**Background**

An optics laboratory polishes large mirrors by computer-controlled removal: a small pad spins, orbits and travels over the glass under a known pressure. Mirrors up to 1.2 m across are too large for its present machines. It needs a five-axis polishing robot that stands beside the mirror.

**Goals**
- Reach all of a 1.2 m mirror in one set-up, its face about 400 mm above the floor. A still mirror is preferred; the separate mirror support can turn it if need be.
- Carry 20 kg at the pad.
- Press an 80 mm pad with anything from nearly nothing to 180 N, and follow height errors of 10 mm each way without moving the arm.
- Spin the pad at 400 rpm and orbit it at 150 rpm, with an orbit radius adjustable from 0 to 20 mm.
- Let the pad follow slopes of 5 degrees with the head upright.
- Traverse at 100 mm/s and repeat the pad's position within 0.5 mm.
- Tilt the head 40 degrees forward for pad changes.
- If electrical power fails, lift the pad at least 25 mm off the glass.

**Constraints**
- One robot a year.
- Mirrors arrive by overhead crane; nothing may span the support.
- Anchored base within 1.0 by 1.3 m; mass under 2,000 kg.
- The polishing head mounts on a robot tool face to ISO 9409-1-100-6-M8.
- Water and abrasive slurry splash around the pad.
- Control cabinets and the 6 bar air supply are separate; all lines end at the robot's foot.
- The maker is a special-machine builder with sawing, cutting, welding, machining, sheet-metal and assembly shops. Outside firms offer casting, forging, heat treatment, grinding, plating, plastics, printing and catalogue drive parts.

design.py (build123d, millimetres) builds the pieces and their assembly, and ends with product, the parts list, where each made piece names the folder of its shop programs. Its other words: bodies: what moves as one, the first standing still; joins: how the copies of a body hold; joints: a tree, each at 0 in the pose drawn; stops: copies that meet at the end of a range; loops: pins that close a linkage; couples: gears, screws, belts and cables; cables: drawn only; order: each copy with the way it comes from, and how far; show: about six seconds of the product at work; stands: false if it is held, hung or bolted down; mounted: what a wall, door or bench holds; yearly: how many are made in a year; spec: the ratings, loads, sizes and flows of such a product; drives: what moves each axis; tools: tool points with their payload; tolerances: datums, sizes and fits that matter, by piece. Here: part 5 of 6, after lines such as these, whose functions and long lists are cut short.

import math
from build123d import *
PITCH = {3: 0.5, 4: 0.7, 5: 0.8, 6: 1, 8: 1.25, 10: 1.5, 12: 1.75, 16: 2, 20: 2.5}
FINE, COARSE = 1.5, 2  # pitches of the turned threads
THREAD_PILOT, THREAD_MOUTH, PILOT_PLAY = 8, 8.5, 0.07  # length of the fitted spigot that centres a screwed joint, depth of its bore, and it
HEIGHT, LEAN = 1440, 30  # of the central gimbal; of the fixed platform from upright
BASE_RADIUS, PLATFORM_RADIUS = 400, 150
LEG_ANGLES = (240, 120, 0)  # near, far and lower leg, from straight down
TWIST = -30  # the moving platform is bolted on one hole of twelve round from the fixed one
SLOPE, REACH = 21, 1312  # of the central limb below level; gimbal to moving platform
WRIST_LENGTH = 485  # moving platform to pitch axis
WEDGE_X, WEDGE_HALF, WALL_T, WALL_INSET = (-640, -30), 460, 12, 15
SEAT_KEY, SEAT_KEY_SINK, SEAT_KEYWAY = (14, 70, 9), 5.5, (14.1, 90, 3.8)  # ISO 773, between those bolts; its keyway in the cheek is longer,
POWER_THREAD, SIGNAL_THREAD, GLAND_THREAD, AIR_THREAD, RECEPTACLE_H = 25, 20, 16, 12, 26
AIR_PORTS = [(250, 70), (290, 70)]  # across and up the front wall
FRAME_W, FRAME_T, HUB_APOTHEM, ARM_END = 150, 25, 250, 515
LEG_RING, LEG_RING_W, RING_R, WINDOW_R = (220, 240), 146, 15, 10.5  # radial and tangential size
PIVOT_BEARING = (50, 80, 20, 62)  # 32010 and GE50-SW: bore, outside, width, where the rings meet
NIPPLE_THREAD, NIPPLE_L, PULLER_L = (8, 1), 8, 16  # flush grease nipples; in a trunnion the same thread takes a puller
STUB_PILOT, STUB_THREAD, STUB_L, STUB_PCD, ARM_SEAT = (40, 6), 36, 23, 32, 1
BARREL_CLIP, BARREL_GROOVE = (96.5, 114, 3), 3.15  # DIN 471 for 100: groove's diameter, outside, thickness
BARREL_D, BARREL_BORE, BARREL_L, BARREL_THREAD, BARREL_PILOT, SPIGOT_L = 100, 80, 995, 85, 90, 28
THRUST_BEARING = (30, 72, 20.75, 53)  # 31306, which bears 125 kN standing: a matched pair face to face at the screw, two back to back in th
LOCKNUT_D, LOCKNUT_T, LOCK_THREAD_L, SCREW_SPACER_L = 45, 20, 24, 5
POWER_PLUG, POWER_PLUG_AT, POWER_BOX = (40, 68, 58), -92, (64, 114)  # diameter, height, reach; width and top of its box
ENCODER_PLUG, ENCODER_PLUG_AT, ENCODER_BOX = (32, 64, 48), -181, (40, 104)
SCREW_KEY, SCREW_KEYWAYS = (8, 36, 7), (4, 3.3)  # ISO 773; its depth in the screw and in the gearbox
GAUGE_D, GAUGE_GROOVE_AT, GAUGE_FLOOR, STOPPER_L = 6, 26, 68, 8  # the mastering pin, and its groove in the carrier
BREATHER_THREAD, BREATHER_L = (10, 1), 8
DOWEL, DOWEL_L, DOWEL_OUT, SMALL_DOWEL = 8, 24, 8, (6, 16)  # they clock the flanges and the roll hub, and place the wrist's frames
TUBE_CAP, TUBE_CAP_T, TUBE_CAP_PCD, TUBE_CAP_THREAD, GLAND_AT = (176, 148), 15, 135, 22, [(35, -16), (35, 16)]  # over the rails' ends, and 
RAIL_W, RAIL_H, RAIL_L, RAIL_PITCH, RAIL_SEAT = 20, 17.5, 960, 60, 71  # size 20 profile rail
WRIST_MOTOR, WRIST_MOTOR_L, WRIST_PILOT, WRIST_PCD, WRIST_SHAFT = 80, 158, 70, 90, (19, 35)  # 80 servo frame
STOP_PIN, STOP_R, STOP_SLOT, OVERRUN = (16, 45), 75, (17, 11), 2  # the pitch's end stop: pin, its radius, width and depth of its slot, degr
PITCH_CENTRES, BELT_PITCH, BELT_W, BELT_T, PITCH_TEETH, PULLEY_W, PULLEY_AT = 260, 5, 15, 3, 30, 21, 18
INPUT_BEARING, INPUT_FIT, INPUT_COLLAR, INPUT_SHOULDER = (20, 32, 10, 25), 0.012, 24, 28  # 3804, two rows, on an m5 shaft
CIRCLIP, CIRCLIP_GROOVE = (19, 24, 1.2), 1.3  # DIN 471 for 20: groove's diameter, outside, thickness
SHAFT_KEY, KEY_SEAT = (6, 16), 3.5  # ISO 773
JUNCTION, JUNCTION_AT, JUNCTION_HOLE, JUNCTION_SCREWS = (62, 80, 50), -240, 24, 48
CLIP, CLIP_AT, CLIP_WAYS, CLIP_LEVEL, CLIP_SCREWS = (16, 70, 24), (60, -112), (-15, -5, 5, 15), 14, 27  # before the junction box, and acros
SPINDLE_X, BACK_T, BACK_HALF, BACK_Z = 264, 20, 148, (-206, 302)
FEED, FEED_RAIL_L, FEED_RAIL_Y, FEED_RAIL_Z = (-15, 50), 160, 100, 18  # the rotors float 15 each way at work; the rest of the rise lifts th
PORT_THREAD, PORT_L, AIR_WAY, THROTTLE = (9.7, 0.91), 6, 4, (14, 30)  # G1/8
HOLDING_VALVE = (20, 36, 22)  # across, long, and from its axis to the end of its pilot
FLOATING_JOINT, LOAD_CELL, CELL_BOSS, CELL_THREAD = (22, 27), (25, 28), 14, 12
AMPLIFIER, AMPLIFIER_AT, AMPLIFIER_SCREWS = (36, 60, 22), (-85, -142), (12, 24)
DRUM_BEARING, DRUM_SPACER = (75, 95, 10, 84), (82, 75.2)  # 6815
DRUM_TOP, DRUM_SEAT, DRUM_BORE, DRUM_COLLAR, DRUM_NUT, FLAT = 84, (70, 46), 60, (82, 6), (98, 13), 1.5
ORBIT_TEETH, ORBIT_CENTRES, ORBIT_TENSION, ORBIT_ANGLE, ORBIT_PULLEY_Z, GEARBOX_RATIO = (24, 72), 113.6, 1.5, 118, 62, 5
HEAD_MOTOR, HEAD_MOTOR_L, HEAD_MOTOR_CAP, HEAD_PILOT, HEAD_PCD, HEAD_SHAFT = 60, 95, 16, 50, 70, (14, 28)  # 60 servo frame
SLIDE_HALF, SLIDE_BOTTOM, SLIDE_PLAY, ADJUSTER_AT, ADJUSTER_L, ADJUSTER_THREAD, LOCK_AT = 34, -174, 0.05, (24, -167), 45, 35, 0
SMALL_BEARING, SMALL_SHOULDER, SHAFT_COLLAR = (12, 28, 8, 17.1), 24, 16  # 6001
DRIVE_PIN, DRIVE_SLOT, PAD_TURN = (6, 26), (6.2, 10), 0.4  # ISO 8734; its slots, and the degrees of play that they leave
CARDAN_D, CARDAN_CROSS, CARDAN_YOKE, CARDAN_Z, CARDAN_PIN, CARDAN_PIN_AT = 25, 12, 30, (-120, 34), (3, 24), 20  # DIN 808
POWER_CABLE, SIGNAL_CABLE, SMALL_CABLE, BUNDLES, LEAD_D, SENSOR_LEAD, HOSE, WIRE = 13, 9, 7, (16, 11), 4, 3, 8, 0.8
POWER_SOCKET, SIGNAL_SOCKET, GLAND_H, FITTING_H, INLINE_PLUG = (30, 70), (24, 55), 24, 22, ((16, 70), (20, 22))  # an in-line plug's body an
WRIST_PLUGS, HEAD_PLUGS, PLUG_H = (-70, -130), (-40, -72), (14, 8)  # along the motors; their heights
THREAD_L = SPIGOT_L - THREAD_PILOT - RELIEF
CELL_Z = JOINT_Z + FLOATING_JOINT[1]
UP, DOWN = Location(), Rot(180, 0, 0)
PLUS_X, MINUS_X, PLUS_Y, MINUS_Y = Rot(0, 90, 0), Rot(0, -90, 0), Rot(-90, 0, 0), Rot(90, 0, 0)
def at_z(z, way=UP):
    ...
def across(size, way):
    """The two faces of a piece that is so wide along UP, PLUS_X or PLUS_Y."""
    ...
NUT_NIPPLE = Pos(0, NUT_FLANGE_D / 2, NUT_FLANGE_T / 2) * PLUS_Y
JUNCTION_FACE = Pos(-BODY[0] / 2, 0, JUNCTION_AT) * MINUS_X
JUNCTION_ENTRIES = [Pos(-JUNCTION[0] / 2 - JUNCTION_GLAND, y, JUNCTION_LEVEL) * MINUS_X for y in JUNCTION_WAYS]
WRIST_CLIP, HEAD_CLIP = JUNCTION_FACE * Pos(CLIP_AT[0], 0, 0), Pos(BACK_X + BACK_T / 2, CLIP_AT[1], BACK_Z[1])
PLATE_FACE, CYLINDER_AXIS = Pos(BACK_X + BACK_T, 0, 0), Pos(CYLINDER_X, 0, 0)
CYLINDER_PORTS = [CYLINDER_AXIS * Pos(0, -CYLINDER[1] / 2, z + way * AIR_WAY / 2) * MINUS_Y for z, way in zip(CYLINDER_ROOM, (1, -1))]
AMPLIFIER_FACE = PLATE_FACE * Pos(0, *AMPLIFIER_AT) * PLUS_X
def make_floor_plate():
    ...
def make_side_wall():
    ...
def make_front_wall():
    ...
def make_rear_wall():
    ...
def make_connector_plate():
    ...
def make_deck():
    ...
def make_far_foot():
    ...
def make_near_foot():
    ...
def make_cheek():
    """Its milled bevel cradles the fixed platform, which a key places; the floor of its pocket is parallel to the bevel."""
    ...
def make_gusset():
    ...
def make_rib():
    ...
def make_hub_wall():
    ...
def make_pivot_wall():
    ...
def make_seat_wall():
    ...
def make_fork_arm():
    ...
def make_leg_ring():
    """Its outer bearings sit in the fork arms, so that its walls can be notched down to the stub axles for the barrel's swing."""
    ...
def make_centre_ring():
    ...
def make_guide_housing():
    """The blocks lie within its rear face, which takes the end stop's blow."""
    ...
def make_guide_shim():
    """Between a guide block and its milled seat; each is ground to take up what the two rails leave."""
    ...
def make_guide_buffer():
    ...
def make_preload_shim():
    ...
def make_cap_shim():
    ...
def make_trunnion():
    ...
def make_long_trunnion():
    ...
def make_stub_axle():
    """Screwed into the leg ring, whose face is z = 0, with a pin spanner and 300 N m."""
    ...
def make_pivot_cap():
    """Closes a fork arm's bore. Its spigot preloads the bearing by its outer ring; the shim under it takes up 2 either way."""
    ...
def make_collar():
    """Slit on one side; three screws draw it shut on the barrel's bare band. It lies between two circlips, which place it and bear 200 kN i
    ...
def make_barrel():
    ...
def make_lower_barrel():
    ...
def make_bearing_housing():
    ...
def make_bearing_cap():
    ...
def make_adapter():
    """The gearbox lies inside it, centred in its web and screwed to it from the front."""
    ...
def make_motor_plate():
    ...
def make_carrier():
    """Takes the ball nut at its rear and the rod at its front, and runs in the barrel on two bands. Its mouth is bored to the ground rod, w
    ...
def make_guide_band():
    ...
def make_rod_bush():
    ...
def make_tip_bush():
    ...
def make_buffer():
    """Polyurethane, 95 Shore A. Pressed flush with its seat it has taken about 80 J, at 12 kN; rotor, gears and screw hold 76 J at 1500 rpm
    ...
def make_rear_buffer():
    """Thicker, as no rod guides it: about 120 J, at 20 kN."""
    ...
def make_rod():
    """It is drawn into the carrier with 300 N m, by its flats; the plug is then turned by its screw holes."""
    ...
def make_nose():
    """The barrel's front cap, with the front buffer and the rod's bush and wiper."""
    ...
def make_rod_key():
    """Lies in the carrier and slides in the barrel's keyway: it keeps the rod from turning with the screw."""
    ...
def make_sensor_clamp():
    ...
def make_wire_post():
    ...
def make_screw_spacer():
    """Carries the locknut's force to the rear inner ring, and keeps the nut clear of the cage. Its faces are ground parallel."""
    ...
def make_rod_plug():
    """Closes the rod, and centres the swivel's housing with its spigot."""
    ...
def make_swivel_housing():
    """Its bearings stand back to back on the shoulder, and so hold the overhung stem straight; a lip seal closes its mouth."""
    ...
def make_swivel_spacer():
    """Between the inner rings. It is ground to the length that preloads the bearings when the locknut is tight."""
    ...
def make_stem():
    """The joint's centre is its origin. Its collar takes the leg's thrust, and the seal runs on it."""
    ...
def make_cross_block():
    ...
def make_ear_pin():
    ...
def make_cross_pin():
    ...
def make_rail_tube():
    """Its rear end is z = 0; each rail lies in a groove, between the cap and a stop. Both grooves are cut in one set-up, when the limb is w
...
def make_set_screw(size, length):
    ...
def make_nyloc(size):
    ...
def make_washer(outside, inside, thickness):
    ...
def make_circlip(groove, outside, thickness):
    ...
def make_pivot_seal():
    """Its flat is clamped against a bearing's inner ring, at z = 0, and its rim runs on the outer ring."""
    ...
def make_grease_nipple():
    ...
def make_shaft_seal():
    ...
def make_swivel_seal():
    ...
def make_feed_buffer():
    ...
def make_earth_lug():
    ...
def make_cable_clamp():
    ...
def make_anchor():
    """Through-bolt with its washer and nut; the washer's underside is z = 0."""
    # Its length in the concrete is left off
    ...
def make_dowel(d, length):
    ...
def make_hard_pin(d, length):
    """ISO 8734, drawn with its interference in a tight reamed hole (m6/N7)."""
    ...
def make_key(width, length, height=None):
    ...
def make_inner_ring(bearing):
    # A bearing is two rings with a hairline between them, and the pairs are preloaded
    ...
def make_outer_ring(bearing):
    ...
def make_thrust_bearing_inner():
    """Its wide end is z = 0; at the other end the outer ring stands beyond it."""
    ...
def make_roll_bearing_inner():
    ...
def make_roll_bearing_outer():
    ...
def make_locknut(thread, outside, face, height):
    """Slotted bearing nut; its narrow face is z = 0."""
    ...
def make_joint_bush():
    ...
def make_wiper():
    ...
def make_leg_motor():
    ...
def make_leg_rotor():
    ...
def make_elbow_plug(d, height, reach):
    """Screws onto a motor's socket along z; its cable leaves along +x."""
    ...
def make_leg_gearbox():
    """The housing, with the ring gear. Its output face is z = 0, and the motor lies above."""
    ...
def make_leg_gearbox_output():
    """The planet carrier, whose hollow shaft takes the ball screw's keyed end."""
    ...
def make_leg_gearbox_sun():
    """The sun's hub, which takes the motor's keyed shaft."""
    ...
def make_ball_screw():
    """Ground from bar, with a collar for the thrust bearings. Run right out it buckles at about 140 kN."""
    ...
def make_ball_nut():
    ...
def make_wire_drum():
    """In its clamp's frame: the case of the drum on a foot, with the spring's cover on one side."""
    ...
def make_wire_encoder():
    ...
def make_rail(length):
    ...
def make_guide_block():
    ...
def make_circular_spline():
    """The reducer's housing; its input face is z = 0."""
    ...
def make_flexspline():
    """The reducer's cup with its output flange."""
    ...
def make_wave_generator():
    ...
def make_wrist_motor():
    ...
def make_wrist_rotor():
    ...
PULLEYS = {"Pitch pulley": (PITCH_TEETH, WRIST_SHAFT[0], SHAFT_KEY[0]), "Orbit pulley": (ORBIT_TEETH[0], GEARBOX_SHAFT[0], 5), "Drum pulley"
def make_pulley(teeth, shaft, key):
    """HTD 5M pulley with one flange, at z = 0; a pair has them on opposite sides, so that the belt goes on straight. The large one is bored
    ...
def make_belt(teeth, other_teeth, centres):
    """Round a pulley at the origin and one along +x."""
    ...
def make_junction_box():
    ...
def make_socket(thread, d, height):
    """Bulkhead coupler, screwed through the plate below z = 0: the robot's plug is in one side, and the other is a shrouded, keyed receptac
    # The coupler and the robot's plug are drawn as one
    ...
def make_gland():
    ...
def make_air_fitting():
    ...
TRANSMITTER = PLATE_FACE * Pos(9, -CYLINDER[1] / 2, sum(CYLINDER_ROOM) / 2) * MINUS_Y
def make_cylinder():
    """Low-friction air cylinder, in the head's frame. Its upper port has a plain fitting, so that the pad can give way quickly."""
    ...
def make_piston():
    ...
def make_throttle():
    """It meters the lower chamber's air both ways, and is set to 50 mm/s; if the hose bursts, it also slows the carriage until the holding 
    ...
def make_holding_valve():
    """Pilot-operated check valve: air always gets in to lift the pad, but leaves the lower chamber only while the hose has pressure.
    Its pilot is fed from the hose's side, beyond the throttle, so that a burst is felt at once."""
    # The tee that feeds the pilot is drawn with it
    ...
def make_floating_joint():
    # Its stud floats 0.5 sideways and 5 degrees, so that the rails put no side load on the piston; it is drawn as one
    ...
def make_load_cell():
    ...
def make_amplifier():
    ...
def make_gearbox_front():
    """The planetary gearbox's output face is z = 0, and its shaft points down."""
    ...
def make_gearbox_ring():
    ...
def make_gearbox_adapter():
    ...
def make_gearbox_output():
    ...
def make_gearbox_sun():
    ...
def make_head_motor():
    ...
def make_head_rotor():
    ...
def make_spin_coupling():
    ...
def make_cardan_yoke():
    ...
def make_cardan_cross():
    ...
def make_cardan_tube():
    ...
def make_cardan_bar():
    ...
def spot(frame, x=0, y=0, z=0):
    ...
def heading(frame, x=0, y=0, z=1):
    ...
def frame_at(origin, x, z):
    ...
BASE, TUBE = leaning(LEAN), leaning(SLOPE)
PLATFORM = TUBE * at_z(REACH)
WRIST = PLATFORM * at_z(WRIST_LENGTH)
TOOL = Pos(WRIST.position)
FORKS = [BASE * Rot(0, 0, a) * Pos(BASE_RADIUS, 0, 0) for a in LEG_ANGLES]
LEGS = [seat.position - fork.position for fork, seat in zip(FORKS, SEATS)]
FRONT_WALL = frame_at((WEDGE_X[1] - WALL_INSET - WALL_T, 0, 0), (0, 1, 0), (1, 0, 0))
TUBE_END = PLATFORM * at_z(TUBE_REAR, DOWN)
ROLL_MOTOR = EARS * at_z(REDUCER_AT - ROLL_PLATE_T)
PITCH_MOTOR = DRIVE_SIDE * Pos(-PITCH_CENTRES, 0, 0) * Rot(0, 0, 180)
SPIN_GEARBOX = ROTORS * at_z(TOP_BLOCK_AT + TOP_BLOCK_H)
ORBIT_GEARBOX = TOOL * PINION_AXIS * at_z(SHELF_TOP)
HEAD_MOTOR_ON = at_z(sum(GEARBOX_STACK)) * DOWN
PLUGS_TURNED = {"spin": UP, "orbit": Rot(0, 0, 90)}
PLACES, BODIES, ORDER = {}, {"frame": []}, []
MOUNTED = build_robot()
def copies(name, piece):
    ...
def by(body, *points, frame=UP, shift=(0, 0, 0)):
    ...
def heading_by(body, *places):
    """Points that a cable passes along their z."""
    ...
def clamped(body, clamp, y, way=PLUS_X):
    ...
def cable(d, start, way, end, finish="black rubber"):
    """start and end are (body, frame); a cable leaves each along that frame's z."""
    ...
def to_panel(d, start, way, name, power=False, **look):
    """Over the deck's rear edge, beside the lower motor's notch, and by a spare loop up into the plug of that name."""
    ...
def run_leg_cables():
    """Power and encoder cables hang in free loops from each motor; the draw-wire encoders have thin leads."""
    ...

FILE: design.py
def run_roll_cables():
    """Through the central tube, out of the glands at its rear, and down to the stand."""
    for k, (z, (x, y)) in enumerate(zip(WRIST_PLUGS, GLAND_AT[::-1])):
        out = WRIST_MOTOR / 2 + PLUG_H[0]
        plug = ROLL_MOTOR * Pos(12 * k - 6, out - 6, z - 12) * DOWN
        inside = [*by("platform", (-22, out - 3, -132), (-22, out - 6, -180), frame=ROLL_MOTOR)[2 * k:], *by("platform", (x, -y, -600), frame=PLATFORM),
                  *by("platform", (x, y, -200), (x, y, -20), (x, y, GLAND_H + TUBE_CAP_T), (x + 42, y, GLAND_H + 52), frame=TUBE_END)]
        loop = by("frame", (-590, 15, 1490), (-545, 110, 1380), (-500, 200, 1250), (-480, 262, 1070), shift=(0, 20 * k, 0))
        to_panel(SIGNAL_CABLE, ("platform", plug), inside + loop, "roll", power=not k)


def inline_plug(point, way):
    """A head motor's lead and its extension are joined by a keyed plug, which hangs in the cable; gives the cable's points at its ends."""
    place = TOOL * Plane(point, z_dir=way).location
    for (d, length), finish in zip(INLINE_PLUG, ("black plastic", "nickel")):
        cable(d, ("head", place * at_z(-length / 2)), [], ("head", place * at_z(length / 2, DOWN)), finish)
    return heading_by("head", *[place * at_z(side * INLINE_PLUG[0][1] / 2) for side in (-1, 1)])


def roll_loop(lane):
    """From its tie on the wrist to its tie on the platform, a line hangs free on the far side in a loop of over 800; half a turn of roll either way takes up 650 round the hub."""
    shift = spot(PLATFORM, -lane / 2, lane) - PLATFORM.position
    return (by("wrist", (-140, 62, 150), (-115, 150, 165), (-20, 215, 200), (90, 240, 215), frame=PLATFORM, shift=shift)
            + by("platform", (155, 250, 155), (95, 255, 95), (-20, 230, 90), (-95, 150, 95), (-95, 62, 62), frame=PLATFORM, shift=shift))


def pitch_loop(lane):
    """From the head's clamp along the top of the back plate, down its far edge, and by a spare loop beside the pitch axis to the wrist."""
    over = by("head", (72, lane - 100, 322), (116 + lane / 2, -20, 316), (116 + lane / 2, 120, 316), (112, 162 + lane, 295), (100, 170 + lane, 220), (40, 190 + lane, 70), frame=TOOL)
    return over + by("wrist", (30, 200, 10), (85, 200, -80), (-10, 195, -160), (-120, 150, -190), (-140, 80, -270), frame=WRIST, shift=(0, lane, 0))


def run_wrist_cables():
    """Two thick cables go over the fixed platform and hang beside the limb to the box on the wrist, which feeds its three motors."""
    box = WRIST * JUNCTION_FACE
    front = box * Pos(JUNCTION[0] / 2, 0, 0)
    for k in (0, 1):
        apart = (0, 24 * k, 0)
        way = (roll_loop(16 * k) + by("platform", (-110, 65, -20), (-150, 130, -130), frame=PLATFORM, shift=apart)
               + by("frame", (1070, 290, 1060), (990, 300, 930), (880, 290, 875), (680, 260, 855), (490, 230, 990), (395, 195, 1175), (330, 165, 1390), (295, 120, 1540), shift=(14 * k, 20 * k, -14 * k))
               + by("frame", (-290, 60, 60), (-290, 60, -70), (-150, 180, -125), (100, 225, -155), (400, 290, -200), frame=BASE, shift=apart))
        to_panel(BUNDLES[k], ("wrist", box * JUNCTION_ENTRIES[k]), way, "wrist", power=not k)
    for k, (wrist, head) in enumerate(zip(WRIST_PLUGS, HEAD_PLUGS)):
        plug = PITCH_MOTOR * Pos(0, WRIST_MOTOR / 2 + PLUG_H[0], wrist) * (Pos(0, -5, 12) if k else PLUS_Y)
        cable(SMALL_CABLE, ("wrist", box * Pos(0, 4 - 8 * k, 0) * DOWN), [], ("wrist", plug))
        to_spin = by("head", (-62, 140 + 10 * k, 130), (-75, 100 + 12 * k, 210), frame=TOOL) + inline_plug((26 - 37 * k, 10 + 22 * k, 339 - 14 * k), (2, -0.5, 1)) + by("head", (140, 8 * k, 410 + 10 * k), frame=TOOL)
        to_orbit = (by("head", (-40, 160 + 12 * k, 205), frame=TOOL) + inline_plug((65, 70 + 25 * k, 305), (2, -0.5, 1))
                    + by("head", (145, 75 + 20 * k, 330), (165, 160, 305), (160, 195 - 12 * k, 250 + 20 * k), frame=TOOL))
        for name, gearbox_at, y, way in (("spin", SPIN_GEARBOX, CLIP_WAYS[k], to_spin), ("orbit", ORBIT_GEARBOX, CLIP_WAYS[k + 2], to_orbit)):
            plug = gearbox_at * HEAD_MOTOR_ON * PLUGS_TURNED[name] * Pos(-HEAD_MOTOR / 2 - PLUG_H[1], 0, head) * MINUS_X
            spare = by("wrist", (-160, 55, -105), (-130, 145, -110), (-20, 160, -125), (45, 160, -80), (-15, 160, -40), frame=WRIST, shift=(0, y, 0))  # for the pitch
            cable(SMALL_CABLE, ("wrist", front * Pos(0, y, CLIP_LEVEL) * PLUS_X), clamped("wrist", WRIST * WRIST_CLIP, y) + spare + way, ("carriage", plug))

def run_air_and_leads():
    """Two hoses come over the floor, and two leads from the stand; they go round the roll hub into the wrist's loops, and over the back plate into the head."""
    clamp = TOOL * HEAD_CLIP
    inside = [((147, -141, -40), (147, -140, -110), (148, -137, -158), (150, -121, -180)), ((147, -130, 0), (147, -127, -55), (150, -90, -93))]
    for k, (port, height, (y, z)) in enumerate(zip(CYLINDER_PORTS, (THROTTLE[1] + HOLDING_VALVE[1], PLUG_H[0]), AIR_PORTS)):
        way = (by("frame", (160, 260, 40), (400, 230, 8), (700, 180, 6), (1000, 190, 6), (1200, 205, 10), (1370, 230, 70), (1340, 180, 260), (1210, 125, 560), shift=(0, 14 * k, 0))
               + by("platform", (175, 75, -70), (125, 75, 45), (30, 98, 70), (-25, 98, 70), (-75, 80, 68), frame=PLATFORM, shift=(10 * k, 0, 0))
               + roll_loop(28 + 9 * k)[::-1] + pitch_loop(10 * k + 10)[::-1]
               + clamped("head", clamp, CLIP_WAYS[k + 1]) + by("head", *[(x, 11 * k - 141, z) for x, z in ((180, 255), (147, 140), (147, 55))], *inside[k], frame=TOOL))
        cable(HOSE, ("frame", FRONT_WALL * Pos(y, z, WALL_T + FITTING_H)), way, ("head", TOOL * port * at_z(height)), "#1557b0 rubber")
    box = TOOL * AMPLIFIER_FACE * at_z(9)
    outlet, inlet = (box * Pos(-AMPLIFIER[0] / 2, y, 0) * MINUS_X for y in (-15, 15))
    cell = TOOL * CYLINDER_AXIS * Pos(0, -LOAD_CELL[0] / 2, CELL_Z + LOAD_CELL[1] / 2) * MINUS_Y
    spare = by("carriage", (149, -24, -18), frame=TOOL) + by("head", (143, -27, -45), (139, -42, -56), (139, -68, -62), (139, -68, -82), (139, -46, -88), (139, -46, -106), (139, -64, -111), frame=TOOL)
    cable(SENSOR_LEAD, ("carriage", cell), spare, ("head", inlet))
    cable(SENSOR_LEAD, ("head", TOOL * TRANSMITTER * at_z(6)), [], ("head", box * Pos(0, AMPLIFIER[1] / 2, 0) * PLUS_Y))
    to_feed = by("head", (137, -118, -90), (136, -130, -50), (136, -130, 60), (136, -130, 170), (158, -128, 280), frame=TOOL) + clamped("head", clamp, CLIP_WAYS[0], MINUS_X) + pitch_loop(0)
    # Between its ties on the two platforms each lead has over 1800, for the 1570 of the longest reach and the 1740 of the farthest corner; so their loops hang lower
    loops = [((1040, -190, 700), (850, -190, 520), (600, -190, 515), (390, -190, 760), (270, -190, 1120)),
             ((1045, -205, 720), (860, -205, 545), (620, -205, 530), (420, -205, 770), (290, -205, 1130))]
    for k, (name, start, way) in enumerate((("feed", ("head", outlet), to_feed), ("brake", ("wrist", WRIST * JUNCTION_FACE * JUNCTION_ENTRIES[2]), []))):
        way = (way + roll_loop(44 + 5 * k) + by("platform", (-98, -10, 70), (-62, -80, 70), (10, -125, 30), (70, -190, -70), frame=PLATFORM, shift=(6 * k, 0, 0)) + by("frame", *loops[k])
               + by("frame", (-20, -185, 150), (-85, -200, 100), (-40, -235, 82), (70, -225, 82), (170, -180, 86), (260, -170, 50), (400, -170, -150), (540, -250, -200), frame=BASE, shift=(0, -8 * k, 0)))
        to_panel(LEAD_D, start, way, name, finish="#3a3835 rubber")


run_leg_cables()
run_roll_cables()
run_wrist_cables()
run_air_and_leads()


# The work cycle


def pose(x, y):
    """The five axes, from the pose as drawn, that bring the upright head over a point of the mirror."""
    radial = Vector(x, y, 0)
    limb = radial.normalized() * (radial.length - SPINDLE_X) + Vector(0, 0, TOOL.position.Z - HEIGHT)
    pin = limb.cross(heading(BASE, 1, 0, 0)).normalized()
    platform = frame_at(BASE.position, pin.cross(limb), limb) * at_z(limb.length - WRIST_LENGTH)
    level = Vector(0, 0, 1).cross(radial).normalized()
    move = {f"leg {n}": (spot(platform * Rot(0, 0, TWIST + angle), PLATFORM_RADIUS) - fork.position).length - leg.length
            for n, (angle, fork, leg) in enumerate(zip(LEG_ANGLES, FORKS, LEGS), 1)}
    move["roll"] = math.degrees(math.atan2(pin.cross(level).dot(limb.normalized()), pin.dot(level)))
    move["pitch"] = SLOPE - math.degrees(math.asin(-limb.Z / limb.length))
    return move


PATH = [(1900, -220), (1960, -440), (2110, -540), (2260, -430), (2320, -200), (2290, 40), (2170, 250), (2010, 280), (1880, 160), (1800, -20)]
SHOW = [*[{"move": {**pose(*point), "orbit": 360 * k, "spin": -720 * k}, "seconds": 0.4, "steady": True} for k, point in enumerate(PATH, 1)],
        {"move": {"feed": FEED[1]}, "seconds": 1},
        {"move": {**pose(*PATH[4]), "roll": 45, "pitch": -35}, "seconds": 1},  # the wrist offers the pad for a change
        {"move": {name: 0 for name in pose(*PATH[0])}, "seconds": 1},
        {"move": {"feed": 0}, "seconds": 1}]

if __name__ == "__main__":
    assembly = Compound(children=[
        *copies("Floor plate", make_floor_plate()),  # Floor plate
        *copies("Side wall", make_side_wall()),  # Side wall
        *copies("Front wall", make_front_wall()),  # Front wall
        *copies("Rear wall", make_rear_wall()),  # Rear wall
        *copies("Connector plate", make_connector_plate()),  # Connector plate
        *copies("Deck", make_deck()),  # Deck
        *copies("Anchor", make_anchor()),  # Anchor
        *copies("Far foot", make_far_foot()),  # Far foot
        *copies("Cheek", make_cheek()),  # Cheek
        *copies("Gusset", make_gusset()),  # Gusset
        *copies("Rib", make_rib()),  # Rib
        *copies("Near foot", make_near_foot()),  # Near foot
        *copies("Power socket", make_socket(POWER_THREAD, *POWER_SOCKET)),  # Power socket
        *copies("Wrist socket", make_socket(POWER_THREAD, *POWER_SOCKET)),  # Wrist socket
        *copies("Signal socket", make_socket(SIGNAL_THREAD, *SIGNAL_SOCKET)),  # Signal socket
        *copies("Earth lug", make_earth_lug()),  # Earth lug
        *copies("Air fitting", make_air_fitting()),  # Air fitting
        *copies("Pivot wall", make_pivot_wall()),  # Pivot wall
        *copies("Seat wall", make_seat_wall()),  # Seat wall
        *copies("Hub wall", make_hub_wall()),  # Hub wall
        *copies("Fork arm", make_fork_arm()),  # Fork arm
        *copies("Seat key", make_key(*SEAT_KEY)),  # Seat key
        *copies("Rail tube", make_rail_tube()),  # Rail tube
        *copies("Link tube", make_link_tube()),  # Link tube
        *copies("Sleeve neck", make_sleeve_neck()),  # Sleeve neck
        *copies("Sleeve", make_sleeve()),  # Sleeve
        *copies("Sleeve flange", make_sleeve_flange()),  # Sleeve flange
        *copies("Rail", make_rail(RAIL_L)),  # Rail
        *copies("Guide block", make_guide_block()),  # Guide block
        *copies("Guide housing", make_guide_housing()),  # Guide housing
        *copies("Guide shim", make_guide_shim()),  # Guide shim
        *copies("Guide buffer", make_guide_buffer()),  # Guide buffer
        *copies("Rail stop", make_rail_stop()),  # Rail stop
        *copies("Tube cap", make_tube_cap()),  # Tube cap
        *copies("Gland", make_gland()),  # Gland
        *copies("Pivot bearing inner", make_inner_ring(PIVOT_BEARING)),  # Pivot bearing inner
        *copies("Pivot bearing outer", make_outer_ring(PIVOT_BEARING)),  # Pivot bearing outer
        *copies("Spherical bearing inner", make_inner_ring(PIVOT_BEARING)),  # Spherical bearing inner
        *copies("Spherical bearing outer", make_outer_ring(PIVOT_BEARING)),  # Spherical bearing outer
        *copies("Pivot seal", make_pivot_seal()),  # Pivot seal
        *copies("Grease nipple", make_grease_nipple()),  # Grease nipple
        *copies("Centre ring", make_centre_ring()),  # Centre ring
        *copies("Preload shim", make_preload_shim()),  # Preload shim
        *copies("Trunnion", make_trunnion()),  # Trunnion
        *copies("Long trunnion", make_long_trunnion()),  # Long trunnion
        *copies("Stub axle", make_stub_axle()),  # Stub axle
        *copies("Cap shim", make_cap_shim()),  # Cap shim
        *copies("Pivot cap", make_pivot_cap()),  # Pivot cap
        *copies("Barrel", make_barrel()),  # Barrel
        *copies("Lower barrel", make_lower_barrel()),  # Lower barrel
        *copies("Barrel clip", make_circlip(*BARREL_CLIP)),  # Barrel clip
        *copies("Breather", make_set_screw(BREATHER_THREAD[0], BREATHER_L)),  # Breather
        *copies("Gauge stopper", make_washer(GAUGE_D + 0.1, 2, STOPPER_L)),  # Gauge stopper
        *copies("Collar", make_collar()),  # Collar
        *copies("Leg ring", make_leg_ring()),  # Leg ring
        *copies("Ball screw", make_ball_screw()),  # Ball screw
        *copies("Ball nut", make_ball_nut()),  # Ball nut
        *copies("Carrier", make_carrier()),  # Carrier
        *copies("Guide band", make_guide_band()),  # Guide band
        *copies("Rod key", make_rod_key()),  # Rod key
        *copies("Tip bush", make_tip_bush()),  # Tip bush
        *copies("Rod", make_rod()),  # Rod
        *copies("Bearing housing", make_bearing_housing()),  # Bearing housing
        *copies("Thrust bearing inner", make_thrust_bearing_inner()),  # Thrust bearing inner
        *copies("Thrust bearing outer", make_outer_ring(THRUST_BEARING)),  # Thrust bearing outer
        *copies("Bearing cap", make_bearing_cap()),  # Bearing cap
        *copies("Buffer", make_buffer()),  # Buffer
        *copies("Rear buffer", make_rear_buffer()),  # Rear buffer
        *copies("Screw spacer", make_screw_spacer()),  # Screw spacer
        *copies("Locknut", make_locknut(THRUST_BEARING[0], LOCKNUT_D, LOCKNUT_D - 4, LOCKNUT_T)),  # Locknut
        *copies("Screw key", make_key(*SCREW_KEY)),  # Screw key
        *copies("Adapter", make_adapter()),  # Adapter
        *copies("Leg gearbox", make_leg_gearbox()),  # Leg gearbox
        *copies("Leg gearbox output", make_leg_gearbox_output()),  # Leg gearbox output
        *copies("Leg gearbox sun", make_leg_gearbox_sun()),  # Leg gearbox sun
        *copies("Motor plate", make_motor_plate()),  # Motor plate
        *copies("Leg motor", make_leg_motor()),  # Leg motor
        *copies("Leg rotor", make_leg_rotor()),  # Leg rotor
        *copies("Power plug", make_elbow_plug(*POWER_PLUG)),  # Power plug
        *copies("Encoder plug", make_elbow_plug(*ENCODER_PLUG)),  # Encoder plug
        *copies("Nyloc M12", make_nyloc(12)),  # Nyloc M12
        *copies("Nose", make_nose()),  # Nose
        *copies("Rod bush", make_rod_bush()),  # Rod bush
        *copies("Wiper", make_wiper()),  # Wiper
        *copies("Rod plug", make_rod_plug()),  # Rod plug
        *copies("Swivel housing", make_swivel_housing()),  # Swivel housing
        *copies("Swivel seal", make_swivel_seal()),  # Swivel seal
        *copies("Stem", make_stem()),  # Stem
        *copies("Swivel spacer", make_swivel_spacer()),  # Swivel spacer
        *copies("Joint bush", make_joint_bush()),  # Joint bush
        *copies("Sensor clamp", make_sensor_clamp()),  # Sensor clamp
        *copies("Wire drum", make_wire_drum()),  # Wire drum
        *copies("Wire encoder", make_wire_encoder()),  # Wire encoder
        *copies("Wire post", make_wire_post()),  # Wire post
        *copies("Moving platform", make_moving_platform()),  # Moving platform
        *copies("Dowel", make_dowel(DOWEL, DOWEL_L)),  # Dowel
        *copies("Small dowel", make_dowel(*SMALL_DOWEL)),  # Small dowel
        *copies("Stop pin", make_dowel(*STOP_PIN)),  # Stop pin
        *copies("Wrist motor", make_wrist_motor()),  # Wrist motor
        *copies("Wrist rotor", make_wrist_rotor()),  # Wrist rotor
        *copies("Roll motor plate", make_roll_motor_plate()),  # Roll motor plate
        *copies("Wave generator", make_wave_generator()),  # Wave generator
        *copies("Circular spline", make_circular_spline()),  # Circular spline
        *copies("Flexspline", make_flexspline()),  # Flexspline
        *copies("Platform flange", make_platform_flange()),  # Platform flange
        *copies("Cross block", make_cross_block()),  # Cross block
        *copies("Ear pin", make_ear_pin()),  # Ear pin
        *copies("Cross pin", make_cross_pin()),  # Cross pin
        *copies("Roll hub", make_roll_hub()),  # Roll hub
        *copies("Roll bearing inner", make_roll_bearing_inner()),  # Roll bearing inner
        *copies("Roll bearing outer", make_roll_bearing_outer()),  # Roll bearing outer
        *copies("Roll shaft", make_roll_shaft()),  # Roll shaft
        *copies("Wrist body", make_wrist_body()),  # Wrist body
        *copies("Drive frame", make_drive_frame()),  # Drive frame
        *copies("Input bearing inner", make_inner_ring(INPUT_BEARING)),  # Input bearing inner
        *copies("Input bearing outer", make_outer_ring(INPUT_BEARING)),  # Input bearing outer
        *copies("Retainer", make_retainer()),  # Retainer
        *copies("Input shaft", make_input_shaft()),  # Input shaft
        *copies("Shaft key", make_key(*SHAFT_KEY)),  # Shaft key
        *copies("Circlip", make_circlip(*CIRCLIP)),  # Circlip
        *copies("Knuckle", make_knuckle()),  # Knuckle
        *copies("Nyloc M6", make_nyloc(6)),  # Nyloc M6
        *copies("Pitch pulley", make_pulley(*PULLEYS["Pitch pulley"])),  # Pitch pulley
        *copies("Pitch belt", make_belt(PITCH_TEETH, PITCH_TEETH, PITCH_CENTRES)),  # Pitch belt
        *copies("Support frame", make_support_frame()),  # Support frame
        *copies("Wrist cover", make_wrist_cover()),  # Wrist cover
        *copies("Junction box", make_junction_box()),  # Junction box
        *copies("Cable clamp", make_cable_clamp()),  # Cable clamp
        *copies("Tool flange", make_tool_flange()),  # Tool flange
        *copies("Carriage", make_carriage()),  # Carriage
        *copies("Feed lug", make_feed_lug()),  # Feed lug
        *copies("Drum housing", make_drum_housing()),  # Drum housing
        *copies("Drum bearing inner", make_inner_ring(DRUM_BEARING)),  # Drum bearing inner
        *copies("Drum bearing outer", make_outer_ring(DRUM_BEARING)),  # Drum bearing outer
        *copies("Drum", make_drum()),  # Drum
        *copies("Drum spacer", make_drum_spacer()),  # Drum spacer
        *copies("Drum nut", make_locknut(DRUM_BEARING[0], DRUM_NUT[0], DRUM_COLLAR[0], DRUM_NUT[1])),  # Drum nut
        *copies("Drum pulley", make_pulley(*PULLEYS["Drum pulley"])),  # Drum pulley
        *copies("Dovetail way", make_dovetail_way()),  # Dovetail way
        *copies("Slide", make_slide()),  # Slide
        *copies("End plate", make_end_plate()),  # End plate
        *copies("Nyloc M5", make_nyloc(5)),  # Nyloc M5
        *copies("Adjusting screw", make_cap_screw(5, ADJUSTER_L)),  # Adjusting screw
        *copies("Quill", make_quill()),  # Quill
        *copies("Shaft seal", make_shaft_seal()),  # Shaft seal
        *copies("Orbit guard", make_orbit_guard()),  # Orbit guard
        *copies("Slinger", make_slinger()),  # Slinger
        *copies("Small bearing inner", make_inner_ring(SMALL_BEARING)),  # Small bearing inner
        *copies("Small bearing outer", make_outer_ring(SMALL_BEARING)),  # Small bearing outer
        *copies("Spindle", make_spindle()),  # Spindle
        *copies("Cardan yoke", make_cardan_yoke()),  # Cardan yoke
        *copies("Cardan cross", make_cardan_cross()),  # Cardan cross
        *copies("Cardan bar", make_cardan_bar()),  # Cardan bar
        *copies("Cardan tube", make_cardan_tube()),  # Cardan tube
        *copies("Cross dowel", make_hard_pin(*CARDAN_PIN)),  # Cross dowel
        *copies("Shelf", make_shelf()),  # Shelf
        *copies("Gearbox front", make_gearbox_front()),  # Gearbox front
        *copies("Gearbox ring", make_gearbox_ring()),  # Gearbox ring
        *copies("Gearbox adapter", make_gearbox_adapter()),  # Gearbox adapter
        *copies("Gearbox output", make_gearbox_output()),  # Gearbox output
        *copies("Gearbox sun", make_gearbox_sun()),  # Gearbox sun
        *copies("Washer M5", make_washer(10, 5.3, 1)),  # Washer M5
        *copies("Orbit pulley", make_pulley(*PULLEYS["Orbit pulley"])),  # Orbit pulley
        *copies("Orbit belt", make_belt(*ORBIT_TEETH[::-1], ORBIT_CENTRES)),  # Orbit belt
        *copies("Head motor", make_head_motor()),  # Head motor
        *copies("Head rotor", make_head_rotor()),  # Head rotor
        *copies("Pedestal", make_pedestal()),  # Pedestal
        *copies("Spin shaft", make_spin_shaft()),  # Spin shaft
        *copies("Column", make_column()),  # Column
        *copies("Lantern", make_lantern()),  # Lantern
        *copies("Spin coupling", make_spin_coupling()),  # Spin coupling
        *copies("Top block", make_top_block()),  # Top block
        *copies("Back plate", make_back_plate()),  # Back plate
        *copies("Feed rail", make_rail(FEED_RAIL_L)),  # Feed rail
        *copies("Feed block", make_guide_block()),  # Feed block
        *copies("Air cylinder", make_cylinder()),  # Air cylinder
        *copies("Piston", make_piston()),  # Piston
        *copies("Throttle", make_throttle()),  # Throttle
        *copies("Holding valve", make_holding_valve()),  # Holding valve
        *copies("Floating joint", make_floating_joint()),  # Floating joint
        *copies("Load cell", make_load_cell()),  # Load cell
        *copies("Amplifier", make_amplifier()),  # Amplifier
        *copies("Feed stop", make_feed_stop()),  # Feed stop
        *copies("Feed buffer", make_feed_buffer()),  # Feed buffer
        *copies("Head cover", make_head_cover()),  # Head cover
        *copies("Splash plate", make_splash_plate()),  # Splash plate
        *copies("Pad", make_pad()),  # Pad
        *copies("Pad facing", make_pad_facing()),  # Pad facing
        *copies("Pad stem", make_pad_stem()),  # Pad stem
        *copies("Drive pin", make_hard_pin(*DRIVE_PIN)),  # Drive pin
        *copies("Pad sleeve", make_pad_sleeve()),  # Pad sleeve
        *copies("Button screw M4x8", make_button_screw(4, 8)),  # Button screw M4x8
        *copies("Button screw M4x10", make_button_screw(4, 10)),  # Button screw M4x10
        *copies("Button screw M5x12", make_button_screw(5, 12)),  # Button screw M5x12
        *copies("Button screw M5x20", make_button_screw(5, 20)),  # Button screw M5x20
        *copies("Button screw M6x35", make_button_screw(6, 35)),  # Button screw M6x35
        *copies("Countersunk screw M5x12", make_countersunk_screw(5, 12)),  # Countersunk screw M5x12
        *copies("Painted countersunk screw M5x12", make_countersunk_screw(5, 12)),  # Painted countersunk screw M5x12
        *copies("Painted screw M6x16", make_cap_screw(6, 16)),  # Painted screw M6x16
        *copies("Painted screw M6x30", make_cap_screw(6, 30)),  # Painted screw M6x30
        *copies("Screw M4x12", make_cap_screw(4, 12)),  # Screw M4x12
        *copies("Screw M4x16", make_cap_screw(4, 16)),  # Screw M4x16
        *copies("Screw M5x12", make_cap_screw(5, 12)),  # Screw M5x12
        *copies("Screw M5x16", make_cap_screw(5, 16)),  # Screw M5x16
        *copies("Screw M5x20", make_cap_screw(5, 20)),  # Screw M5x20
        *copies("Screw M5x25", make_cap_screw(5, 25)),  # Screw M5x25
        *copies("Screw M5x30", make_cap_screw(5, 30)),  # Screw M5x30
        *copies("Screw M5x35", make_cap_screw(5, 35)),  # Screw M5x35
        *copies("Screw M5x40", make_cap_screw(5, 40)),  # Screw M5x40
        *copies("Screw M5x50", make_cap_screw(5, 50)),  # Screw M5x50
        *copies("Screw M5x70", make_cap_screw(5, 70)),  # Screw M5x70
        *copies("Screw M5x75", make_cap_screw(5, 75)),  # Screw M5x75
        *copies("Screw M5x80", make_cap_screw(5, 80)),  # Screw M5x80
        *copies("Screw M6x16", make_cap_screw(6, 16)),  # Screw M6x16
        *copies("Screw M6x20", make_cap_screw(6, 20)),  # Screw M6x20
        *copies("Screw M6x25", make_cap_screw(6, 25)),  # Screw M6x25
        *copies("Screw M6x30", make_cap_screw(6, 30)),  # Screw M6x30
        *copies("Screw M6x45", make_cap_screw(6, 45)),  # Screw M6x45
        *copies("Screw M8x10", make_cap_screw(8, 10)),  # Screw M8x10
        *copies("Screw M8x20", make_cap_screw(8, 20)),  # Screw M8x20
        *copies("Screw M8x25", make_cap_screw(8, 25)),  # Screw M8x25
        *copies("Screw M8x30", make_cap_screw(8, 30)),  # Screw M8x30
        *copies("Screw M8x45", make_cap_screw(8, 45)),  # Screw M8x45
        *copies("Screw M8x50", make_cap_screw(8, 50)),  # Screw M8x50
        *copies("Screw M8x55", make_cap_screw(8, 55)),  # Screw M8x55
        *copies("Screw M10x25", make_cap_screw(10, 25)),  # Screw M10x25
        *copies("Screw M12x50", make_cap_screw(12, 50)),  # Screw M12x50
        *copies("Screw M16x60", make_cap_screw(16, 60)),  # Screw M16x60
        *copies("Set screw M4x8", make_set_screw(4, 8)),  # Set screw M4x8
        *copies("Set screw M6x8", make_set_screw(6, 8)),  # Set screw M6x8
        *copies("Set screw M6x25", make_set_screw(6, 25)),  # Set screw M6x25
    ])

BLUE, GREY, BLACK, BRIGHT, DARK, ALU = "#0f6fbd paint", "#a9aaa5 paint", "#1c1c1e paint", "steel", "blackened steel", "aluminium"
S235, S355, C45, CRMO, ALUMINIUM, BRONZE = "mild steel S235", "structural steel S355", "steel C45", "alloy steel 42CrMo4", "aluminium 6061-T6", "phosphor bronze"

def made(material, finish, *names, **more):
    return {name: {"folder": name.lower().replace(" ", "_"), "material": material, "finish": finish, **more} for name in names}


def bought(what, finish, material, **grams):
    """A bought unit and the mass of each of its parts."""
    return {name.replace("_", " "): {"bought": what, "finish": finish, "material": material, "grams": g} for name, g in grams.items()}


def thread(male, d, pitch, place, depth):
    """From a place along its -z."""
    return {"male": male, "d": d, "pitch": pitch, "from": place.position, "to": spot(place, z=-depth)}


def tapped_holes(size, places, depth):
    return [thread(False, size, PITCH[size], place, depth) for place in places]


STANDARDS = {"Screw": "ISO4762", "Countersunk screw": "ISO10642", "Button screw": "ISO7380", "Set screw": "ISO4026",
             "Painted screw": "ISO4762", "Painted countersunk screw": "ISO10642"}
LEG_SERVO = "AC servo motor 400 V 2.9 kW 18.6 N m 1500 rpm, 45 N m and 3000 rpm at most, 180 frame, with 24 V brake, thermal protector and multi-turn absolute encoder"
LEG_PLANETARY = "planetary gearbox size 100, 4:1, 5 arcmin, 140 N m rated, 250 N m peak, sealed, with keyed hollow shafts of 35 and 25"
WRIST_SERVO = "AC servo motor 200 V 750 W 2.39 N m 3000 rpm, 80 frame, with 24 V brake and multi-turn absolute encoder"
HEAD_SERVO = "AC servo motor 200 V 400 W 1.27 N m 3000 rpm, 60 frame, with encoder"
DRAW_WIRE = "absolute draw-wire encoder 1000 mm, SSI, 24 V"
PLANETARY = "planetary gearbox size 60, 5:1"
AIR_CYLINDER = "low-friction double-acting compact air cylinder, bore 32, stroke 75, 0.2 to 7 bar, with 24 V position transmitter"

PIECES = {
    **made(S235, GREY, "Floor plate", "Side wall", "Front wall", "Rear wall", "Connector plate", "Deck", "Far foot", "Near foot", "Cheek", "Gusset", "Rib"),
    **made(S235, BLUE, "Hub wall", "Pivot wall", "Seat wall", "Fork arm", "Rail tube", "Link tube", "Sleeve neck", "Sleeve", "Sleeve flange", "Tube cap", "Wrist cover"),
    **made(S355, BLUE, "Leg ring", "Centre ring", "Guide housing", "Collar", "Barrel", "Lower barrel", "Pivot cap", "Nose", "Platform flange", "Moving platform", "Roll hub"),
    **made(CRMO, BLUE, "Trunnion", "Long trunnion", "Ear pin"),
    **made(C45, BRIGHT, "Bearing housing", "Adapter", "Rod plug", "Swivel housing", "Tool flange"),
    **made(C45, DARK, "Bearing cap", "Carrier", "Sensor clamp", "Wire post", "Rail stop", "Guide shim", "Roll shaft", "Input shaft", "Knuckle", "Drum", "Drum spacer", "Dovetail way", "End plate", "Slide"),
    **made(CRMO, "#57514a steel", "Cross block", "Cross pin"),
    **made(C45, "#57514a steel", "Motor plate"),
    **made(CRMO, BRIGHT, "Stem", "Stub axle"),
    **made(C45, "chrome", "Rod"),
    **made(BRONZE, "bronze", "Guide band", "Rod bush", "Tip bush", "Rod key"),
    **made(ALUMINIUM, BLUE, "Wrist body", "Drive frame", "Support frame"),
    **made(ALUMINIUM, ALU, "Roll motor plate", "Back plate", "Carriage", "Feed lug", "Feed stop", "Shelf", "Drum housing", "Pedestal", "Lantern", "Top block"),
    **made("stainless steel 304", "stainless steel", "Head cover", "Splash plate", "Preload shim", "Cap shim", "Retainer", "Quill", "Column", "Spin shaft", "Pad sleeve"),
    **made("stainless steel 420", "stainless steel", "Spindle", "Pad stem", "Pad"),
    **made("rubber NBR", "black rubber", "Guide buffer", "Slinger"),
    **made("TPU", "#b8862b plastic", "Buffer", "Rear buffer"),
    **made("PA12", "#8f9094 plastic", "Orbit guard"),
    **made("felt", "#b9785f felt", "Pad facing"),
    **made(C45, DARK, "Swivel spacer", "Screw spacer"),
    **{name: {"bought": STANDARDS[kind] + " M" + size, "finish": BRIGHT if kind == "Button screw" else BLUE if "Painted" in kind else DARK}
       for name in PLACES for kind, _, size in [name.partition(" M")] if kind in STANDARDS},
    "Nyloc M12": {"bought": "ISO7040 M12", "finish": DARK},
    "Nyloc M6": {"bought": "ISO7040 M6"},
    "Washer M5": {"bought": "ISO7089 M5"},
    "Circlip": {"bought": "circlip DIN 471 20x1.2", "finish": DARK, "material": "spring steel", "grams": 1.3},
    "Adjusting screw": {"bought": "cap screw M5 x 45, fully threaded", "finish": DARK, "material": "steel", "grams": 8},
    "Nyloc M5": {"bought": "ISO7040 M5"},
    "Dowel": {"bought": "ISO2338 8x24"},
    "Small dowel": {"bought": "ISO2338 6x16"},
    "Stop pin": {"bought": "ISO2338 16x45"},
    **bought("hardened dowel pin ISO 8734 3x24", BRIGHT, "steel", Cross_dowel=1.3),
    **bought("hardened stainless dowel pin ISO 8734 C1 6x26", "stainless steel", "stainless steel", Drive_pin=5.7),
    **bought("circlip DIN 471 100x3", DARK, "spring steel", Barrel_clip=54),
    **bought("ball bearing 6001-2RS 12x28x8", BRIGHT, "steel", Small_bearing_inner=7, Small_bearing_outer=14),
    **bought("rotary shaft seal 16x28x7, NBR, with dust lip and stainless spring", "black rubber", "rubber NBR", Shaft_seal=5),
    **bought("rotary shaft seal 40x72x7, NBR, with dust lip and stainless spring", "black rubber", "rubber NBR", Swivel_seal=30),
    **bought("angular contact spherical plain bearing GE50-SW, maintenance-free, 50x80x20", BRIGHT, "steel", Spherical_bearing_inner=200, Spherical_bearing_outer=170),
    **bought("Nilos sealing ring for 50x80 bearings (32010 XAV)", "zinc steel", "steel", Pivot_seal=8),
    **bought("flush grease nipple M8x1", "zinc steel", "steel", Grease_nipple=3),
    **bought("through-bolt floor anchor M20 with nut and washer", "zinc steel", "steel", Anchor=210),
    **bought("tapered roller bearing 32010 X, 50x80x20", BRIGHT, "steel", Pivot_bearing_inner=230, Pivot_bearing_outer=150),
    **bought("steep tapered roller bearing 31306, 30x72x20.75, of a preloaded pair", BRIGHT, "steel", Thrust_bearing_inner=240, Thrust_bearing_outer=150),
    **bought("double-row angular contact ball bearing 3804-2RS 20x32x10", BRIGHT, "steel", Input_bearing_inner=10, Input_bearing_outer=13),
    **bought("ball bearing 6815-2RS 75x95x10", BRIGHT, "steel", Drum_bearing_inner=65, Drum_bearing_outer=85),
    **bought("crossed roller bearing RU124X with mounting holes, sealed, 80x165x22", BRIGHT, "steel", Roll_bearing_inner=1050, Roll_bearing_outer=1550),
    **bought("precision bearing locknut M30x1.5, 45x20", DARK, "steel", Locknut=130),
    **bought("bearing locknut KM15, M75x2", DARK, "steel", Drum_nut=300),
    **bought("flanged plain bearing bush 25x28x16.5, PTFE-lined bronze", "bronze", "bronze", Joint_bush=20),
    **bought("rod wiper 65x75x8, polyurethane in a steel case", "black rubber", "rubber", Wiper=25),
    **bought("parallel key ISO 773 6x6x16", BRIGHT, "steel", Shaft_key=4),
    **bought("parallel key ISO 773 8x7x36", BRIGHT, "steel", Screw_key=15),
    **bought("parallel key ISO 773 14x9x70", BRIGHT, "steel", Seat_key=66),
    **bought("ground ball screw 32 x 10, grade C5, with preloaded nut, 47 kN dynamic and 120 kN static; ends and nut's flange machined to order", BRIGHT, "steel", Ball_screw=6000, Ball_nut=950),
    **bought(LEG_PLANETARY, DARK, "steel", Leg_gearbox=3800, Leg_gearbox_output=1400, Leg_gearbox_sun=600),
    **bought(LEG_SERVO, BLACK, "aluminium", Leg_motor=15000),
    **bought(LEG_SERVO, BRIGHT, "steel", Leg_rotor=4500),
    **bought("keyed elbow plug MS3108 24-10, seven poles for power, earth and brake, 46 A", "#3d4038 paint", "aluminium", Power_plug=160),
    **bought("keyed elbow plug MS3108 20-29, encoder", "#3d4038 paint", "aluminium", Encoder_plug=120),
    **bought(DRAW_WIRE, "#e4e4e6 paint", "aluminium", Wire_drum=400),
    **bought(DRAW_WIRE, BLACK, "aluminium", Wire_encoder=130),
    **bought("profile rail linear guide size 20, rail 960", BRIGHT, "steel", Rail=2120),
    **bought("profile rail linear guide size 20, preloaded ball block", BRIGHT, "steel", Guide_block=300),
    **bought("profile rail linear guide size 20, low-friction ball block without preload, with non-contact seals", BRIGHT, "steel", Feed_block=300),
    **bought("profile rail linear guide size 20, rail 160", BRIGHT, "steel", Feed_rail=350),
    **bought("strain wave reducer unit size 32, 100:1, with crossed roller output bearing and lip seal", DARK, "steel", Circular_spline=2100, Flexspline=750, Wave_generator=350),
    **bought(WRIST_SERVO, BLACK, "aluminium", Wrist_motor=2500),
    **bought(WRIST_SERVO, BRIGHT, "steel", Wrist_rotor=700),
    **bought(HEAD_SERVO, BLACK, "aluminium", Head_motor=950),
    **bought(HEAD_SERVO, BRIGHT, "steel", Head_rotor=300),
    **bought(PLANETARY, ALU, "aluminium", Gearbox_front=150, Gearbox_adapter=200),
    **bought(PLANETARY, DARK, "steel", Gearbox_ring=300, Gearbox_output=280, Gearbox_sun=80),
    **bought("timing pulley HTD 5M, 30 teeth, one flange, bored 19 with keyway and set screw", ALU, "aluminium", Pitch_pulley=85),
    **bought("timing pulley HTD 5M, 24 teeth, one flange, bored 14 with keyway and set screw", ALU, "aluminium", Orbit_pulley=55),
    **bought("timing pulley HTD 5M, 72 teeth, one flange, bored 70 with flat and set screw", ALU, "aluminium", Drum_pulley=360),
    **bought("timing belt HTD 670-5M-15", "black rubber", "rubber", Pitch_belt=40),
    **bought("timing belt HTD 480-5M-15", "black rubber", "rubber", Orbit_belt=30),
    **bought("bellows spacer coupling 30 x 83, bored 14 with keyway and 12 with flat, with set screws", ALU, "aluminium", Spin_coupling=90),
    **bought("telescopic double universal joint shaft DIN 808, 12 x 25", DARK, "steel", Cardan_yoke=65, Cardan_cross=12, Cardan_tube=170, Cardan_bar=115),
    **bought(AIR_CYLINDER, ALU, "aluminium", Air_cylinder=650),
    **bought(AIR_CYLINDER, "chrome", "steel", Piston=150),
    **bought("two-way throttle valve with locking needle, G1/8 male to G1/8 female", "nickel", "brass", Throttle=30),
    **bought("pilot-operated check valve with manual release, G1/8 to 8 mm push-in, its pilot port teed to the push-in side", ALU, "aluminium", Holding_valve=40),
    **bought("floating joint for cylinder rods, M8", DARK, "steel", Floating_joint=60),
    **bought("in-line tension and compression load cell 1 kN, 25 x 28, M8, IP67", "stainless steel", "stainless steel", Load_cell=70),
    **bought("load cell amplifier with a second sensor input, 24 V, two 4 to 20 mA outputs, keyed M8 sockets, IP65", "#2a2a2c plastic", "PA6", Amplifier=70),
    **bought("rubber buffer 20 x 15, 70 Shore A, with M6 x 10 stud", "black rubber", "rubber NR", Feed_buffer=12),
    **bought("servo distribution box IP65 with strain-relief glands and keyed sockets, 3 motors, 400 V 16 A a contact", "#2a2a2c plastic", "PA6", Junction_box=350),
    **bought("keyed M23 bulkhead coupler IP67 with one plug, 4 + 2 poles, 630 V 30 A, panel thread M25", "nickel", "brass", Power_socket=190),
    **bought("keyed bulkhead coupler IP67 with one plug, 12 poles, 400 V 16 A, panel thread M25", "nickel", "brass", Wrist_socket=190),
    **bought("keyed M17 bulkhead coupler IP67 with one plug, 17 poles, 60 V 3.6 A, panel thread M20", "nickel", "brass", Signal_socket=90),
    **bought("split cable clamp with rubber inserts, four ways of 4 to 8 mm", "#2a2a2c plastic", "PA6", Cable_clamp=25),
    **bought("earth lug M8 for 16 mm2", "tin", "copper", Earth_lug=8),
    **bought("flush breather plug M10x1, sintered bronze", "bronze", "bronze", Breather=4),
    **bought("flush rubber stopper 6 x 8, NBR", "black rubber", "rubber NBR", Gauge_stopper=0.3),
    **bought("cable gland M16x1.5", "black plastic", "PA6", Gland=10),
    **bought("push-in bulkhead fitting for 8 mm air tube, M12x1.5", "nickel", "brass", Air_fitting=30),
}

THREADS = {
    **{name: [thread(False, BARREL_THREAD, COARSE, face * at_z(-THREAD_MOUTH), SPIGOT_L - THREAD_MOUTH) for face in (DOWN, at_z(BARREL_L))] for name in ("Barrel", "Lower barrel")},
    "Stub axle": [thread(True, STUB_THREAD, FINE, at_z(-STUB_PILOT[1] - 3), STUB_L - STUB_PILOT[1] - 3)],
    "Leg ring": [thread(False, STUB_THREAD, FINE, face * at_z(-STUB_PILOT[1] - 1), FRAME_T - STUB_PILOT[1] - 1) for face in across(LEG_RING[1], PLUS_Y)],
    "Grease nipple": [thread(True, *NIPPLE_THREAD, UP, NIPPLE_L)],
    "Ball nut": [thread(False, *NIPPLE_THREAD, NUT_NIPPLE, NIPPLE_L + 2)],
    "Bearing housing": [thread(True, BARREL_THREAD, COARSE, at_z(SPIGOT_L), THREAD_L)],
